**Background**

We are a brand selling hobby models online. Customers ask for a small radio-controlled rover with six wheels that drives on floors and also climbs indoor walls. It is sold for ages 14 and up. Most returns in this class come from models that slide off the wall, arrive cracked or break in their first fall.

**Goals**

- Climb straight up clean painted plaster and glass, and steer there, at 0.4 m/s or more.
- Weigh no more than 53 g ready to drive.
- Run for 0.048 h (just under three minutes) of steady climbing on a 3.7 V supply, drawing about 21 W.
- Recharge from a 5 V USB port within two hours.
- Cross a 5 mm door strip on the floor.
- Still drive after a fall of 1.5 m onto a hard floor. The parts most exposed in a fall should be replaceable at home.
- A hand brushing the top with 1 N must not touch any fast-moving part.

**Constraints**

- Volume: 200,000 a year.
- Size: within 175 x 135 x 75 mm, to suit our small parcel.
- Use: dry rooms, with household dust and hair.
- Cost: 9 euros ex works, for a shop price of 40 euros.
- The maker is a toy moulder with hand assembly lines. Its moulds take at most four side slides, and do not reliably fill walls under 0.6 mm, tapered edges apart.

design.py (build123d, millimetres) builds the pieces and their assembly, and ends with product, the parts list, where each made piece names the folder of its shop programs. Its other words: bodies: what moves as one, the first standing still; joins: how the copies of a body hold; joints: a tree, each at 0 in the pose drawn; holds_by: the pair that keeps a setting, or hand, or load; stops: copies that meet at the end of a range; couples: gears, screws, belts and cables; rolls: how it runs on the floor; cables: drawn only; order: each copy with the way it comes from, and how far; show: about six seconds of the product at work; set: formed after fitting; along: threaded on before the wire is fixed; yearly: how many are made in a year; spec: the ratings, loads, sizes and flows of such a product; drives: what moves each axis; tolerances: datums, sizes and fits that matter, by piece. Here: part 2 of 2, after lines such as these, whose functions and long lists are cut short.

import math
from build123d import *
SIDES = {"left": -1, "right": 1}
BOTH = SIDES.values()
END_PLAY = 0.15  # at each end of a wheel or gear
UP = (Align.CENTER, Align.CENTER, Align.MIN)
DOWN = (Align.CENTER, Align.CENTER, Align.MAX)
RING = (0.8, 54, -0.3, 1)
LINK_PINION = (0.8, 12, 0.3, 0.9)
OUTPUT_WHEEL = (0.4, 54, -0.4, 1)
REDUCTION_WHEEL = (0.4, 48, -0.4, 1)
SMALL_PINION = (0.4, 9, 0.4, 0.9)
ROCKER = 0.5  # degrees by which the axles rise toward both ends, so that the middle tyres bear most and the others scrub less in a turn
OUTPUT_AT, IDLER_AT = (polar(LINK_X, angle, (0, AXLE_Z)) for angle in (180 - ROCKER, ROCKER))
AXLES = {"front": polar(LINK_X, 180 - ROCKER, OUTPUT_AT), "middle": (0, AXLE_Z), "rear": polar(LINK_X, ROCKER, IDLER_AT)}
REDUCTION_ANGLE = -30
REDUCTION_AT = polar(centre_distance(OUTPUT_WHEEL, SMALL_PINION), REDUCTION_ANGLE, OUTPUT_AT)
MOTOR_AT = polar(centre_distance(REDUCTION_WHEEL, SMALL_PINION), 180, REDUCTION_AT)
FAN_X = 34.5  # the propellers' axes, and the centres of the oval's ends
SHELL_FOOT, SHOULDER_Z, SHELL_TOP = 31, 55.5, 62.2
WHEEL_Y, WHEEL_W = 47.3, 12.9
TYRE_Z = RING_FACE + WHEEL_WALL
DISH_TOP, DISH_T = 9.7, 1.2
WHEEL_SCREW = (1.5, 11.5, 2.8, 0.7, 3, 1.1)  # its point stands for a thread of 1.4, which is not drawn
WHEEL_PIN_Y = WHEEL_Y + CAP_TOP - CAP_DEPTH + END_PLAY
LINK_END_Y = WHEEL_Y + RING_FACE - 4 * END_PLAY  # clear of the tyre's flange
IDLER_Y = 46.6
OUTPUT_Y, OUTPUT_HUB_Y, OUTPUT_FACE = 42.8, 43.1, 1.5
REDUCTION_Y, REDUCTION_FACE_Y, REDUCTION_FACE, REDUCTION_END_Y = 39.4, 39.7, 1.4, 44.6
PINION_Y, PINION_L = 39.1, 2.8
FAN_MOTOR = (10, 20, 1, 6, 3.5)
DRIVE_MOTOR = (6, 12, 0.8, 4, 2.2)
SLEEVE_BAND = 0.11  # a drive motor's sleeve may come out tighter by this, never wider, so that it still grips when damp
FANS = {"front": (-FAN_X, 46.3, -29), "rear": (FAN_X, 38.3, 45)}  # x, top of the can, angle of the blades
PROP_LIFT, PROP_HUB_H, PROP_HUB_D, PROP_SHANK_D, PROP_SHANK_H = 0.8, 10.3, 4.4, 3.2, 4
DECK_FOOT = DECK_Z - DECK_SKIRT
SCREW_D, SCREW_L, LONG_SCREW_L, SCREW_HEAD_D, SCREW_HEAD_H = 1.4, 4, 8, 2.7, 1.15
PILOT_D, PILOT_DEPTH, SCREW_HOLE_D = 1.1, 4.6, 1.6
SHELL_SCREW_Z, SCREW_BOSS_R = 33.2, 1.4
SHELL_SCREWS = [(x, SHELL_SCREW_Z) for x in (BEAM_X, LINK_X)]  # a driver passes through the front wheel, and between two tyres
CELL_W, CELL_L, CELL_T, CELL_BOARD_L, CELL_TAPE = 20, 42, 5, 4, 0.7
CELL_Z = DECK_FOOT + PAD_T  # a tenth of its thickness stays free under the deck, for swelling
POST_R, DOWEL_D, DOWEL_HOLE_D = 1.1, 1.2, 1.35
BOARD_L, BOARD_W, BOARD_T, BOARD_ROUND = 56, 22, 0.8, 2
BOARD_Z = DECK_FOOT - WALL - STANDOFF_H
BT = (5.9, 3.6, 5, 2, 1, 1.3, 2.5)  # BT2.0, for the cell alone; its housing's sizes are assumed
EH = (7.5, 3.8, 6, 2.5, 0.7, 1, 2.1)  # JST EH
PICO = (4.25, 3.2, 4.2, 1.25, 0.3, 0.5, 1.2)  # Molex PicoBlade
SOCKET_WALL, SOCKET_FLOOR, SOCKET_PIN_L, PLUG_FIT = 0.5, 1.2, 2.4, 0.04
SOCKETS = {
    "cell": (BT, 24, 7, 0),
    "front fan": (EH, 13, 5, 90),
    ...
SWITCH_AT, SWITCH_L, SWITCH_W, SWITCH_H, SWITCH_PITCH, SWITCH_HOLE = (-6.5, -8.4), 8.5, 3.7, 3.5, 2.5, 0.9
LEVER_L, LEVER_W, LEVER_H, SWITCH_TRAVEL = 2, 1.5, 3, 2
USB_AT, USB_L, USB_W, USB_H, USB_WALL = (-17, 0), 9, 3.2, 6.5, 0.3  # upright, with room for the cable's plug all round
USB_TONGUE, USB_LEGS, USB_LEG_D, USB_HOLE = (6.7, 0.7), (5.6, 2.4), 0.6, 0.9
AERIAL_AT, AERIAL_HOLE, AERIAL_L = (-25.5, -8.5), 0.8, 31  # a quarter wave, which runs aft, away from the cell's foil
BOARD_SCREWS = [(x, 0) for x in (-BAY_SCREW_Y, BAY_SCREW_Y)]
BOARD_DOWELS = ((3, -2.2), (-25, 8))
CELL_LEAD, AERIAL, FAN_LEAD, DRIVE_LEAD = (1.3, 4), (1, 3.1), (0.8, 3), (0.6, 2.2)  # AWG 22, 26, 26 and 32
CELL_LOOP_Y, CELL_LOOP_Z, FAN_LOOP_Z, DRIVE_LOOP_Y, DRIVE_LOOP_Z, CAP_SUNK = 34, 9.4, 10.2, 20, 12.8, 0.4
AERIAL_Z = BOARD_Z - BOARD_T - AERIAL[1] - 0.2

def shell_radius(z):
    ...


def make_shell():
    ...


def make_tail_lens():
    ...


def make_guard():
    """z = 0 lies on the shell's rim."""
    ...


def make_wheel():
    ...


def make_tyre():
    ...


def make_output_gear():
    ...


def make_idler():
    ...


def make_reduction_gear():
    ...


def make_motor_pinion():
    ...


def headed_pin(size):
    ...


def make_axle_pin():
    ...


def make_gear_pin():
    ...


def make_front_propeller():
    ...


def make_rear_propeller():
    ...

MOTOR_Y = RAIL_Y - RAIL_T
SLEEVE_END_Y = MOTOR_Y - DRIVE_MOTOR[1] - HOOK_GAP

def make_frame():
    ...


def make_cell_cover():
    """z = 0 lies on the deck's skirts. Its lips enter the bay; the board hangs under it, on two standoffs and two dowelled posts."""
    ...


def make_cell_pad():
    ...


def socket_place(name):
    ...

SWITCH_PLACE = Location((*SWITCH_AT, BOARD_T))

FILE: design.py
USB_PLACE = Location((*USB_AT, BOARD_T), (0, 0, 90))


def make_board():
    with BuildPart() as board:
        with BuildSketch():
            RectangleRounded(BOARD_L, BOARD_W, BOARD_ROUND)
        extrude(amount=BOARD_T)
        with Locations(*BOARD_SCREWS):
            Hole(SCREW_HOLE_D / 2)
        with Locations(*BOARD_DOWELS):
            Hole(DOWEL_HOLE_D / 2)
        for name, (kind, *_) in SOCKETS.items():
            with Locations(socket_place(name)), GridLocations(kind[3], 0, 2, 1):
                Hole(kind[5] / 2)
        with Locations(SWITCH_PLACE), GridLocations(SWITCH_PITCH, 0, 3, 1):
            Hole(SWITCH_HOLE / 2)
        with Locations(USB_PLACE), GridLocations(*USB_LEGS, 2, 2):
            Hole(USB_HOLE / 2)
        with Locations(AERIAL_AT):
            Hole(AERIAL_HOLE / 2)
    return board.part


# Bought parts


def motor_can(size):
    d, length, shaft, _, nose = size
    with BuildPart() as can:
        Cylinder(d / 2, length, align=DOWN)
        fillet(can.edges().group_by(Axis.Z)[-1], 0.4)
        Cylinder(nose / 2, 0.5, align=UP)
        with Locations((0, 0, -length)):
            Cylinder(d / 2 - 0.5, CAP_SUNK, align=UP, mode=Mode.SUBTRACT)  # the rear cap lies inside the rim
        with Locations((0, 0, 0.5)):
            Hole(shaft / 2 + 0.03, length - 2.47)
    return can.part


def motor_shaft(size):
    _, length, d, out, _ = size
    with BuildPart() as shaft:
        with Locations((0, 0, out)):
            Cylinder(d / 2, out + length - 3, align=DOWN)
        chamfer(shaft.edges().group_by(Axis.Z)[-1], 0.1)
    return shaft.part


def make_cell():
    with BuildPart() as cell:
        with Locations((0, CELL_BOARD_L / 2, 0)):
            Box(CELL_W, CELL_L - CELL_BOARD_L, CELL_T, align=UP)
        fillet(cell.edges().filter_by(Axis.Y), 0.3 * CELL_T)
        with Locations((0, (CELL_BOARD_L - CELL_L) / 2, CELL_T / 2)):
            Box(CELL_W - 2, CELL_BOARD_L, CELL_T - 2 * CELL_TAPE)  # protection board under tape
    return cell.part


def tapping_screw(length):
    with BuildPart() as screw:
        with BuildSketch(Plane.XZ):
            r, head = SCREW_D / 2, SCREW_HEAD_D / 2
            Polygon((0, -length), (0.15, -length), (r, 0.8 * SCREW_D - length), (r, 0), (head, 0), (head, 0.6 * SCREW_HEAD_H), (0.7 * head, SCREW_HEAD_H), (0, SCREW_HEAD_H), align=None)
        revolve(axis=Axis.Z)
        with Locations((0, 0, SCREW_HEAD_H)):
            for angle in (0, 90):
                Box(SCREW_D, 0.35, 0.6, rotation=(0, 0, angle), align=DOWN, mode=Mode.SUBTRACT)
    return screw.part


def socket(kind):
    length, width, height, pitch, pin, _, _ = kind
    with BuildPart() as part:
        Box(length, width, height, align=UP)
        with Locations((0, 0, SOCKET_FLOOR)):
            Box(length - 2 * SOCKET_WALL, width - 2 * SOCKET_WALL, height, align=UP, mode=Mode.SUBTRACT)
            with Locations((0, width / 2, 0)):
                Box(pitch, 3 * SOCKET_WALL, height, align=UP, mode=Mode.SUBTRACT)  # keyway
        with GridLocations(pitch, 0, 2, 1):
            Cylinder(pin / 2, SOCKET_PIN_L, align=DOWN)
    return part.part


def plug(kind):
    length, width, height, pitch, _, _, out = kind
    with BuildPart() as part:
        with Locations((0, 0, SOCKET_FLOOR)):
            Box(length - 2 * SOCKET_WALL + PLUG_FIT, width - 2 * SOCKET_WALL + PLUG_FIT, height - SOCKET_FLOOR, align=UP)
            with Locations((0, width / 2 - SOCKET_WALL, 0)):
                Box(pitch - 0.1, 2 * SOCKET_WALL, height - SOCKET_FLOOR, align=UP)  # key
        with Locations((0, 0, height)):
            Box(length, width - SOCKET_WALL, out, align=UP)
    return part.part


def make_switch_body():
    with BuildPart() as body:
        Box(SWITCH_L, SWITCH_W, SWITCH_H, align=UP)
        with Locations((0, 0, SWITCH_H)):
            Box(LEVER_L + SWITCH_TRAVEL, LEVER_W + 0.2, 1, align=DOWN, mode=Mode.SUBTRACT)
        with GridLocations(SWITCH_PITCH, 0, 3, 1):
            Box(0.6, 0.4, SOCKET_PIN_L, align=DOWN)
    return body.part


def make_switch_lever():
    with BuildPart() as lever:
        with Locations((-SWITCH_TRAVEL / 2, 0, SWITCH_H - 0.95)):
            Box(LEVER_L, LEVER_W, LEVER_H + 0.95, align=UP)
    return lever.part


def make_usb_socket():
    with BuildPart() as part:
        with BuildSketch():
            SlotOverall(USB_L, USB_W)
        extrude(amount=USB_H)
        with BuildSketch(Plane.XY.offset(SOCKET_FLOOR)):
            SlotOverall(USB_L - 2 * USB_WALL, USB_W - 2 * USB_WALL)
            Rectangle(*USB_TONGUE, mode=Mode.SUBTRACT)
        extrude(amount=USB_H, mode=Mode.SUBTRACT)
        with GridLocations(*USB_LEGS, 2, 2):
            Cylinder(USB_LEG_D / 2, SOCKET_PIN_L, align=DOWN)
    return part.part


def make_wheel_screw():
    """The cross recess ends over the shank, so that it doesn't weaken the flat head."""
    with BuildPart() as screw:
        add(headed_pin(WHEEL_SCREW))
        with Locations((0, 0, WHEEL_SCREW[3])):
            for angle in (0, 90):
                Box(SCREW_D, 0.35, 0.6, rotation=(0, 0, angle), align=DOWN, mode=Mode.SUBTRACT)
    return screw.part


# Where things stand


def on_side(side, at, y, angle=0):
    """On the left (-1) or right (1) side, with z pointing outward; angle as seen from the left."""
    return Location((at[0], side * y, at[1]), (-90 * side, 0, -side * angle))


def meshing(angle, teeth, mate, direction):
    """The angle of a gear that meshes, in that direction, with one standing at angle."""
    return direction + 180 + 180 / mate[1] - (angle - direction) * teeth[1] / mate[1]


RING_PITCH = 360 / RING[1]
OUTPUT_TURN, IDLER_TURN = (meshing(0, RING, LINK_PINION, direction) for direction in (180 - ROCKER, ROCKER))
WHEEL_TURN = {
    "front": 90 + math.remainder(meshing(OUTPUT_TURN, LINK_PINION, RING, 180 - ROCKER) - 90, RING_PITCH),
    "middle": 0,
    "rear": 90 + math.remainder(meshing(IDLER_TURN, LINK_PINION, RING, ROCKER) - 90, RING_PITCH),
}
REDUCTION_TURN = meshing(OUTPUT_TURN, OUTPUT_WHEEL, SMALL_PINION, REDUCTION_ANGLE)
PINION_TURN = meshing(REDUCTION_TURN, REDUCTION_WHEEL, SMALL_PINION, 180)
BOARD_PLACE = Location((0, 0, BOARD_Z), (180, 0, 90))

if __name__ == "__main__":
    wheel, tyre, axle_pin, gear_pin = make_wheel(), make_tyre(), make_axle_pin(), make_gear_pin()
    screw, long_screw, wheel_screw = tapping_screw(SCREW_L), tapping_screw(LONG_SCREW_L), make_wheel_screw()
    output_gear, idler, reduction_gear, motor_pinion = make_output_gear(), make_idler(), make_reduction_gear(), make_motor_pinion()
    fan_can, fan_shaft, drive_can, drive_shaft = motor_can(FAN_MOTOR), motor_shaft(FAN_MOTOR), motor_can(DRIVE_MOTOR), motor_shaft(DRIVE_MOTOR)
    rear_can, rear_shaft = motor_can(FAN_MOTOR), motor_shaft(FAN_MOTOR)
    fan_socket, fan_plug, drive_socket, drive_plug = socket(EH), plug(EH), socket(PICO), plug(PICO)
    front, rear = (Location((x, 0, top + PROP_LIFT), (0, 0, angle)) for x, top, angle in FANS.values())
    front_seat, rear_seat = (Location((x, 0, top)) for x, top, _ in FANS.values())
    assembly = Compound(children=[
        Location() * make_frame(),  # Frame-1
        Location() * make_shell(),  # Shell-1
        Location((FAN_X, 0, 0)) * make_tail_lens(),  # Tail lens-1
        Location((0, 0, SHELL_TOP)) * make_guard(),  # Guard-1
        *[on_side(side, at, WHEEL_Y, WHEEL_TURN[axle]) * wheel for side in BOTH for axle, at in AXLES.items()],  # Wheel
        *[on_side(side, at, WHEEL_Y + TYRE_Z) * tyre for side in BOTH for at in AXLES.values()],  # Tyre
        *[on_side(side, at, WHEEL_PIN_Y) * wheel_screw for side in BOTH for at in AXLES.values()],  # Wheel screw
        *[on_side(side, at, LINK_END_Y + END_PLAY) * axle_pin for side in BOTH for at in (OUTPUT_AT, IDLER_AT)],  # Axle pin
        *[on_side(side, OUTPUT_AT, OUTPUT_Y, OUTPUT_TURN) * output_gear for side in BOTH],  # Output gear
        *[on_side(side, IDLER_AT, IDLER_Y, IDLER_TURN) * idler for side in BOTH],  # Idler
        *[on_side(side, REDUCTION_AT, REDUCTION_Y, REDUCTION_TURN) * reduction_gear for side in BOTH],  # Reduction gear
        *[on_side(side, REDUCTION_AT, REDUCTION_END_Y + END_PLAY) * gear_pin for side in BOTH],  # Gear pin
        *[on_side(side, MOTOR_AT, PINION_Y, PINION_TURN) * motor_pinion for side in BOTH],  # Motor pinion
        *[on_side(side, MOTOR_AT, MOTOR_Y) * drive_can for side in BOTH],  # Drive motor
        *[on_side(side, MOTOR_AT, MOTOR_Y) * drive_shaft for side in BOTH],  # Drive rotor
        front_seat * fan_can,  # Fan motor-1
        front_seat * fan_shaft,  # Fan rotor-1
        rear_seat * rear_can,  # Rear fan motor-1
        rear_seat * rear_shaft,  # Rear fan rotor-1
        front * make_front_propeller(),  # Front propeller-1
        rear * make_rear_propeller(),  # Rear propeller-1
        Location((0, 0, DECK_FOOT)) * make_cell_cover(),  # Cell cover-1
        Location((0, 0, DECK_FOOT)) * make_cell_pad(),  # Cell pad-1
        Location((0, 0, CELL_Z)) * make_cell(),  # Cell-1
        BOARD_PLACE * make_board(),  # Board-1
        BOARD_PLACE * socket_place("cell") * socket(BT),  # Power socket-1
        BOARD_PLACE * socket_place("cell") * plug(BT),  # Power plug-1
        *[BOARD_PLACE * socket_place(f"{end} fan") * fan_socket for end in FANS],  # Fan socket
        *[BOARD_PLACE * socket_place(f"{end} fan") * fan_plug for end in FANS],  # Fan plug
        *[BOARD_PLACE * socket_place(f"{side} drive") * drive_socket for side in SIDES],  # Drive socket
        *[BOARD_PLACE * socket_place(f"{side} drive") * drive_plug for side in SIDES],  # Drive plug
        BOARD_PLACE * SWITCH_PLACE * make_switch_body(),  # Switch-1
        BOARD_PLACE * SWITCH_PLACE * make_switch_lever(),  # Switch lever-1
        BOARD_PLACE * USB_PLACE * make_usb_socket(),  # USB socket-1
        *[BOARD_PLACE * Location((*at, BOARD_T)) * long_screw for at in BOARD_SCREWS],  # Long screw
        *[on_side(side, at, shell_radius(SHELL_SCREW_Z)) * screw for side in BOTH for at in SHELL_SCREWS],  # Screw
    ])

WHITE, BLACK = "#e4e4d2 plastic", "black plastic"
# The board drives each fan one way only, so there is one motor of each sense, as seen from the shaft's end with plus on the white or red lead
FAN_MOTOR_NAME, REAR_FAN_MOTOR_NAME = (f"coreless motor 10 x 20, shaft 1, 3.7 V, 38000 rpm unloaded, 0.35 ohm, 2.6 A, {sense}"
                                       for sense in ("anticlockwise, white and black leads", "clockwise, red and blue leads"))
FAN_UNITS = {"front": ["Fan motor-1", "Fan rotor-1"], "rear": ["Rear fan motor-1", "Rear fan rotor-1"]}
FAN_CANS = [can for can, _ in FAN_UNITS.values()]
DRIVE_MOTOR_NAME = "coreless motor 6 x 12, knurled shaft 0.8, 3.7 V, 48000 rpm unloaded, 4 ohm"
SWITCH_NAME = "slide switch SS12D00G3, 0.5 A, with detent"
LINK_RATIO, OUTPUT_RATIO, MOTOR_RATIO = RING[1] / LINK_PINION[1], OUTPUT_WHEEL[1] / SMALL_PINION[1], REDUCTION_WHEEL[1] / SMALL_PINION[1]
WHEEL_RPM, FAN_RPM = 200, 19500  # under load
# The controller holds each fan at 2.6 A (2.4 W in its winding), so that both press with 0.9 N, warm or cold, until the cell is nearly empty.
# Against 0.69 N of weight that asks a friction of 0.76 on a wall; the tyres are bought in to 1.0 at least.


def copies(piece, *numbers):
    return [f"{piece}-{n}" for n in numbers]


def drive_train(name, side, n):
    """Bodies, joints, couples and steps of assembly of one side; n is 1 on the left and 2 on the right."""
    wheel = dict(zip(AXLES, range(3 * n - 2, 3 * n + 1)))
    turning = {f"{name} {axle} wheel": ([f"Wheel-{k}", f"Tyre-{k}"], AXLES[axle], WHEEL_Y + DISH_TOP) for axle, k in wheel.items()}
    turning |= {
        f"{name} output gear": ([f"Output gear-{n}"], OUTPUT_AT, OUTPUT_HUB_Y),
        f"{name} idler": ([f"Idler-{n}"], IDLER_AT, IDLER_Y),
        f"{name} reduction gear": ([f"Reduction gear-{n}"], REDUCTION_AT, REDUCTION_FACE_Y),
        f"{name} rotor": ([f"Motor pinion-{n}", f"Drive rotor-{n}"], MOTOR_AT, MOTOR_Y),
    }
    meshes = [("output gear", "middle wheel", LINK_RATIO), ("front wheel", "output gear", 1 / LINK_RATIO), ("idler", "middle wheel", LINK_RATIO),
              ("rear wheel", "idler", 1 / LINK_RATIO), ("reduction gear", "output gear", OUTPUT_RATIO), ("rotor", "reduction gear", MOTOR_RATIO)]
    outside = {"from": [0, side, 0], "travel": 25}

    def pinned(turner, *others):
        """A wheel or gear goes on with its screw or pin already through it, as its pilot; a screw is turned and a pin pressed up to its shoulder."""
        steps = [{"put": [turner]}, *({"put": [copy], **outside} for copy in others)]
        return [{"group": f"{turner} on its axle", "steps": steps}, {"put": [f"@{turner} on its axle"], **outside}]

    return {
        "bodies": {body: members for body, (members, _, _) in turning.items()},
        "joints": [{"name": body, "type": "hinge", "on": "frame", "moves": body, "at": [at[0], side * y, at[1]], "axis": [0, -1, 0]} for body, (_, at, y) in turning.items()],
        "couples": [{"follows": f"{name} {a}", "drive": f"{name} {b}", "ratio": -ratio, "between": [turning[f"{name} {x}"][0][0] for x in (a, b)]} for a, b, ratio in meshes],
        "gears": [
            {"group": f"{name} motor", "steps": [{"put": [f"Drive motor-{n}", f"Drive rotor-{n}"]}, {"put": [f"Motor pinion-{n}"], **outside}]},
            {"put": [f"@{name} motor"], "path": [[0, -side * 18.6, 0], [0, 0, -30]]},
            *pinned(f"Reduction gear-{n}", f"Gear pin-{n}"),
            *pinned(f"Output gear-{n}", f"Axle pin-{2 * n - 1}"),
            *pinned(f"Idler-{n}", f"Axle pin-{2 * n}"),
        ],
        "wheels": [step for k in wheel.values() for step in pinned(f"Wheel-{k}", f"Tyre-{k}", f"Wheel screw-{k}")],
    }


def lead(kind, colour, *corners):
    """A wire along straight runs, bent round each corner."""
    d, radius = kind
    points = [Vector(*corner) for corner in corners]
    ways = [(b - a).normalized() for a, b in zip(points, points[1:])]
    through = [(points[0], ways[0])]
    for corner, before, after in zip(points[1:], ways, ways[1:]):
        reach = radius * math.tan(math.radians(before.get_angle(after)) / 2)
        through += [(corner - before * reach, before), (corner + after * reach, after)]
    through.append((points[-1], ways[-1]))
    return {"d": d, "finish": f"{colour} pvc", "through": [["frame", [round(v, 2) for v in at], [round(v, 3) for v in way]] for at, way in through]}


def terminal(name, pole):
    """Where the first (-1) or second (1) wire leaves that plug."""
    _, _, height, pitch, _, _, out = SOCKETS[name][0]
    return tuple((BOARD_PLACE * socket_place(name) * Pos(pole * pitch / 2, 0, height + out)).position)


def leads(pole):
    """The plus (-1) or minus (1) wire of the cell and of each motor."""
    x, y, z = terminal("cell", pole)
    inside = pole * (CELL_LEAD[0] + 0.2) / 2
    high, turn, low = CELL_Z + CELL_T / 2 - inside, inside - CELL_LOOP_Y, CELL_LOOP_Z + inside
    wires = [lead(CELL_LEAD, "red" if pole < 0 else "black", (x, -CELL_L / 2, high), (x, turn, high), (x, turn, low), (x, y, low), (x, y, z))]
    for (end, (fan_x, top, _)), colours in zip(FANS.items(), (("white", "black"), ("red", "blue"))):
        x, y, z = terminal(f"{end} fan", pole)
        start, low = (fan_x, -pole), FAN_LOOP_Z
        wires += [lead(FAN_LEAD, colours[pole > 0], (*start, top - FAN_MOTOR[1] + CAP_SUNK), (*start, low), (x, y, low), (x, y, z))]
    for name, side in SIDES.items():
        x, y, z = terminal(f"{name} drive", side * pole)
        apart, beside = pole * PICO[3] / 2, MOTOR_AT[0] - 1
        high, turn, low = MOTOR_AT[1] + apart, side * (DRIVE_LOOP_Y - apart), DRIVE_LOOP_Z - apart
        cap = side * (MOTOR_Y - DRIVE_MOTOR[1] + CAP_SUNK)
        wires += [lead(DRIVE_LEAD, "red" if pole < 0 else "black", (beside, cap, high), (beside, turn, high), (beside, turn, low), (x, y, low), (x, y, z))]
    return wires


def aerial():
    x, y, z = (BOARD_PLACE * Pos(*AERIAL_AT, BOARD_T)).position
    return lead(AERIAL, "black", (x, y, z), (x, y, AERIAL_Z), (x + AERIAL_L - (z - AERIAL_Z), y, AERIAL_Z))


LEFT, RIGHT = (drive_train(name, side, n) for n, (name, side) in enumerate(SIDES.items(), 1))
BELOW, ABOVE = {"from": [0, 0, -1], "travel": 45}, {"from": [0, 0, 1], "travel": 45}
ON_BOARD = ["Power socket-1", *copies("Fan socket", 1, 2), *copies("Drive socket", 1, 2)]
PLUGS = [name.replace("socket", "plug") for name in ON_BOARD]

product = {
    "name": "Six-wheeled wall-climbing rover",
    "yearly": 200000,
    "pieces": {
        "Frame": {"folder": "frame", "material": "PA6", "finish": BLACK},
        "Shell": {"folder": "shell", "material": "PP", "finish": WHITE},
        "Tail lens": {"folder": "tail_lens", "material": "PP", "finish": "#e0341c plastic", "set": True},
        "Guard": {"folder": "guard", "material": "PP", "finish": WHITE},
        "Wheel": {"folder": "wheel", "material": "PP", "finish": WHITE},
        "Tyre": {"folder": "tyre", "material": "foam", "finish": "black sponge rubber"},
        "Axle pin": {"folder": "axle_pin", "material": "cold-heading steel C10C", "finish": "nickel"},
        "Gear pin": {"folder": "gear_pin", "material": "cold-heading steel C10C", "finish": "nickel"},
        "Output gear": {"folder": "output_gear", "material": "PA6", "finish": "#c4c6c2 plastic"},
        "Idler": {"folder": "idler", "material": "PA6", "finish": "#c4c6c2 plastic"},
        "Reduction gear": {"folder": "reduction_gear", "material": "acetal (POM)", "finish": "white plastic"},
        "Motor pinion": {"folder": "motor_pinion", "material": "PA6", "finish": "white plastic"},
        "Front propeller": {"folder": "front_propeller", "material": "PA6", "finish": BLACK},
        "Rear propeller": {"folder": "rear_propeller", "material": "PA6", "finish": BLACK},
        "Cell cover": {"folder": "cell_cover", "material": "PA6", "finish": BLACK},
        "Cell pad": {"folder": "cell_pad", "material": "foam", "finish": "white foam"},
        "Board": {"folder": "board", "material": "FR4", "finish": "black plastic"},
        "Fan motor": {"bought": FAN_MOTOR_NAME, "material": "steel, nickel plated", "finish": "nickel", "grams": 7.81},
        "Fan rotor": {"bought": FAN_MOTOR_NAME, "material": "stainless steel", "finish": "steel", "grams": 0.19},
        "Rear fan motor": {"bought": REAR_FAN_MOTOR_NAME, "material": "steel, nickel plated", "finish": "nickel", "grams": 7.81},
        "Rear fan rotor": {"bought": REAR_FAN_MOTOR_NAME, "material": "stainless steel", "finish": "steel", "grams": 0.19},
        "Drive motor": {"bought": DRIVE_MOTOR_NAME, "material": "steel, nickel plated", "finish": "nickel", "grams": 1.33},
        "Drive rotor": {"bought": DRIVE_MOTOR_NAME, "material": "stainless steel", "finish": "steel", "grams": 0.07},
        "Cell": {"bought": "lithium polymer pouch cell 502040, 3.7 V, 300 mAh, 30 C, with a 9 A protection board, whose own thermistor bars charging over 45 C", "material": "foil pouch, lithium polymer", "finish": "silver foil", "grams": 8},
        "Power socket": {"bought": "BT2.0 board socket, 2 pins, keyed, 9 A", "material": "PA6", "finish": BLACK, "grams": 0.15},
        "Power plug": {"bought": "BT2.0 plug, 2 pins, keyed, 9 A", "material": "PA6", "finish": BLACK, "grams": 0.15},
        "Fan socket": {"bought": "JST EH board socket B2B-EH-A, 2 pins, keyed, 3 A", "material": "PA6", "finish": "white plastic", "grams": 0.14},
        "Fan plug": {"bought": "JST EH plug EHR-2, keyed, 3 A", "material": "PA6", "finish": "white plastic", "grams": 0.12},
        "Drive socket": {"bought": "PicoBlade board socket 53047-0210, 2 pins, keyed, 1 A", "material": "PA6", "finish": "white plastic", "grams": 0.05},
        "Drive plug": {"bought": "PicoBlade plug 51021-0200, keyed, 1 A", "material": "PA6", "finish": "white plastic", "grams": 0.03},
        "Switch": {"bought": SWITCH_NAME, "material": "zinc steel", "finish": "zinc steel", "grams": 0.24},
        "Switch lever": {"bought": SWITCH_NAME, "material": "pom", "finish": BLACK, "grams": 0.04},
        "USB socket": {"bought": "USB-C board socket, upright, 6.5 high, power contacts only", "material": "stainless steel", "finish": "steel", "grams": 0.35},
        "Wheel screw": {"bought": "shouldered screw for plastics, shank 1.5 x 8.5, thread 1.4 x 3, flat head 2.8 with cross recess", "material": "steel, nickel plated", "finish": "nickel", "grams": 0.17},
        "Screw": {"bought": "TAPPING 1.4x4"},
        "Long screw": {"bought": "TAPPING 1.4x8"},
    },
    "tolerances": {"Frame": {"features": [{"at": [MOTOR_AT[0], side * (MOTOR_Y + SLEEVE_END_Y) / 2, MOTOR_AT[1]], "size": [-SLEEVE_BAND, 0]} for side in BOTH]}},
    "bodies": {
        "frame": ["Frame-1"],
        **LEFT["bodies"],
        **RIGHT["bodies"],
        "front propeller": ["Front propeller-1", "Fan rotor-1"],
        "rear propeller": ["Rear propeller-1", "Rear fan rotor-1"],
        "switch": ["Switch lever-1"],
    },

    "joins": [
        *([pin, "Frame-1", "press"] for pin in copies("Axle pin", *range(1, 5)) + copies("Gear pin", 1, 2)),
        *([f"Wheel screw-{k}", "Frame-1", "press"] for k in range(1, 7)),  # held by their threads, which are not drawn, and turned out with a driver
        *([motor, "Frame-1", "snap"] for motor in FAN_CANS + copies("Drive motor", 1, 2)),  # their springy seats also grip them against turning
        *([motor, "Frame-1", "glue"] for motor in FAN_CANS),  # a drop of heatproof, elastic glue on the can's shoulder takes the torque when the seat is warm
        *([f"Motor pinion-{n}", f"Drive rotor-{n}", "press"] for n in (1, 2)),
        *([f"Tyre-{k}", f"Wheel-{k}", "press"] for k in range(1, 7)),  # stretched over the flange; drawn at its free size, smaller than it sits
        ["Front propeller-1", "Fan rotor-1", "press"],
        ["Rear propeller-1", "Rear fan rotor-1", "press"],
        ["Tail lens-1", "Shell-1", "stake"],
        ["Guard-1", "Shell-1", "snap"],
        ["Cell pad-1", "Cell cover-1", "glue"],  # the pad is adhesive on both faces
        ["Cell-1", "Cell pad-1", "glue"],
        *([part, "Board-1", "solder"] for part in [*ON_BOARD, "Switch-1", "USB socket-1"]),
        *([a, b, "press"] for a, b in zip(PLUGS, ON_BOARD)),  # held by their spring contacts, which are not drawn, and pulled by hand
    ],
    "joints": [
        *LEFT["joints"],
        *RIGHT["joints"],
        *({"name": f"{end} propeller", "type": "hinge", "on": "frame", "moves": f"{end} propeller", "at": [x, 0, top], "axis": [0, 0, 1]} for end, (x, top, _) in FANS.items()),
        {"name": "switch", "type": "slide", "on": "frame", "moves": "switch", "at": [-SWITCH_AT[1], -SWITCH_AT[0], BOARD_Z - BOARD_T - SWITCH_H], "axis": [0, -1, 0],
         "range": [0, SWITCH_TRAVEL], "holds_by": ["Switch lever-1", "Switch-1"]},
    ],
    "stops": [{"joint": "switch", "at": at, "between": ["Switch lever-1", "Switch-1"]} for at in (0, SWITCH_TRAVEL)],
    "couples": LEFT["couples"] + RIGHT["couples"],
    "rolls": {"along": [-1, 0, 0], "wheels": [[body, members[1]] for train in (LEFT, RIGHT) for body, members in train["bodies"].items() if body.endswith("wheel")]},
    "drives": [
        *({"joint": f"{name} middle wheel", "by": [f"Drive motor-{n}", f"Drive rotor-{n}"], "rated": 0.012, "peak": 0.035, "speed": 6 * WHEEL_RPM} for n, name in enumerate(SIDES, 1)),
        *({"joint": f"{end} propeller", "by": unit, "rated": 0.0023, "peak": 0.0027, "speed": 6 * FAN_RPM} for end, unit in FAN_UNITS.items()),
    ],
    # Rails: VBAT, 3.7 V from the cell through its protection (9 A), on the cell's lead to J1: 5.7 A on a wall, 7.2 A with every motor at its limit.
    # VM, the same behind the main transistor Q3 (rated 15 A), feeds all motors. +3V0 from VBAT by U2, which VM enables: 20 mA for the radio controller U1.
    # +5V from the USB socket, 0.26 A, to the charger U3 and its lamp; it also turns Q3 off, so that nothing runs while it charges.
    # Front and rear fan motor: Q1 and Q2 (rated 20 A) with 3 A flywheel diodes, on their leads to J2 and J3. U1 reads the shunts R7 and R8 and holds
    # 2.6 A, or 3 A for the seconds of a start or a corner; it stops a fan whose current comes at too low a duty, as when the propeller is blocked.
    # Left and right drive motor: 0.2 A each, limited to 0.6 A, reversed and braked by the double bridge U4 (1.5 A), on their leads to J4 and J5.
    # The slide switch is the stop: it carries only the gate current of Q3, which cuts VM. A divider on VM senses the cell.
    "cables": [*leads(-1), *leads(1), aerial()],
    "order": [
        {"put": ["Frame-1"]},
        *({"put": unit, **BELOW} for unit in FAN_UNITS.values()),
        *LEFT["gears"],
        *RIGHT["gears"],
        {"group": "cell", "steps": [{"put": ["Cell cover-1"]}, {"put": ["Cell pad-1"], **ABOVE}, {"put": ["Cell-1"], **ABOVE}]},
        {"put": ["@cell"], **BELOW},
        {"group": "board", "steps": [{"put": ["Board-1"]}, {"put": ON_BOARD, **BELOW}, {"put": ["Switch-1", "Switch lever-1"], **BELOW}, {"put": ["USB socket-1"], **BELOW}]},
        {"put": ["@board"], **BELOW},
        {"put": copies("Long screw", 1, 2), **BELOW},
        {"put": PLUGS, **BELOW},
        {"put": ["Rear propeller-1"], **ABOVE},
        {"put": ["Front propeller-1"], **ABOVE},
        {"group": "shell", "steps": [{"put": ["Shell-1"]}, {"put": ["Tail lens-1"], "from": [1, 0, 0], "travel": 25}]},
        {"put": ["@shell"], **ABOVE},
        {"put": copies("Screw", 1, 2), "from": [0, -1, 0], "travel": 20},
        {"put": copies("Screw", 3, 4), "from": [0, 1, 0], "travel": 20},
        *LEFT["wheels"],
        *RIGHT["wheels"],
        {"put": ["Guard-1"], **ABOVE},
    ],
    "show": [
        {"move": {"switch": SWITCH_TRAVEL}, "seconds": 0.5},
        {"move": {"front propeller": 1080, "rear propeller": -1080}, "seconds": 1},
        {"move": {"roll": 160, "front propeller": 4320, "rear propeller": -4320}, "seconds": 2, "steady": True},
        {"move": {"roll": 0, "front propeller": 7560, "rear propeller": -7560}, "seconds": 2, "steady": True},
    ],
    "spec": {"grams": 53, "volts": 3.7, "watts": 21, "run_hours": 0.048},
}
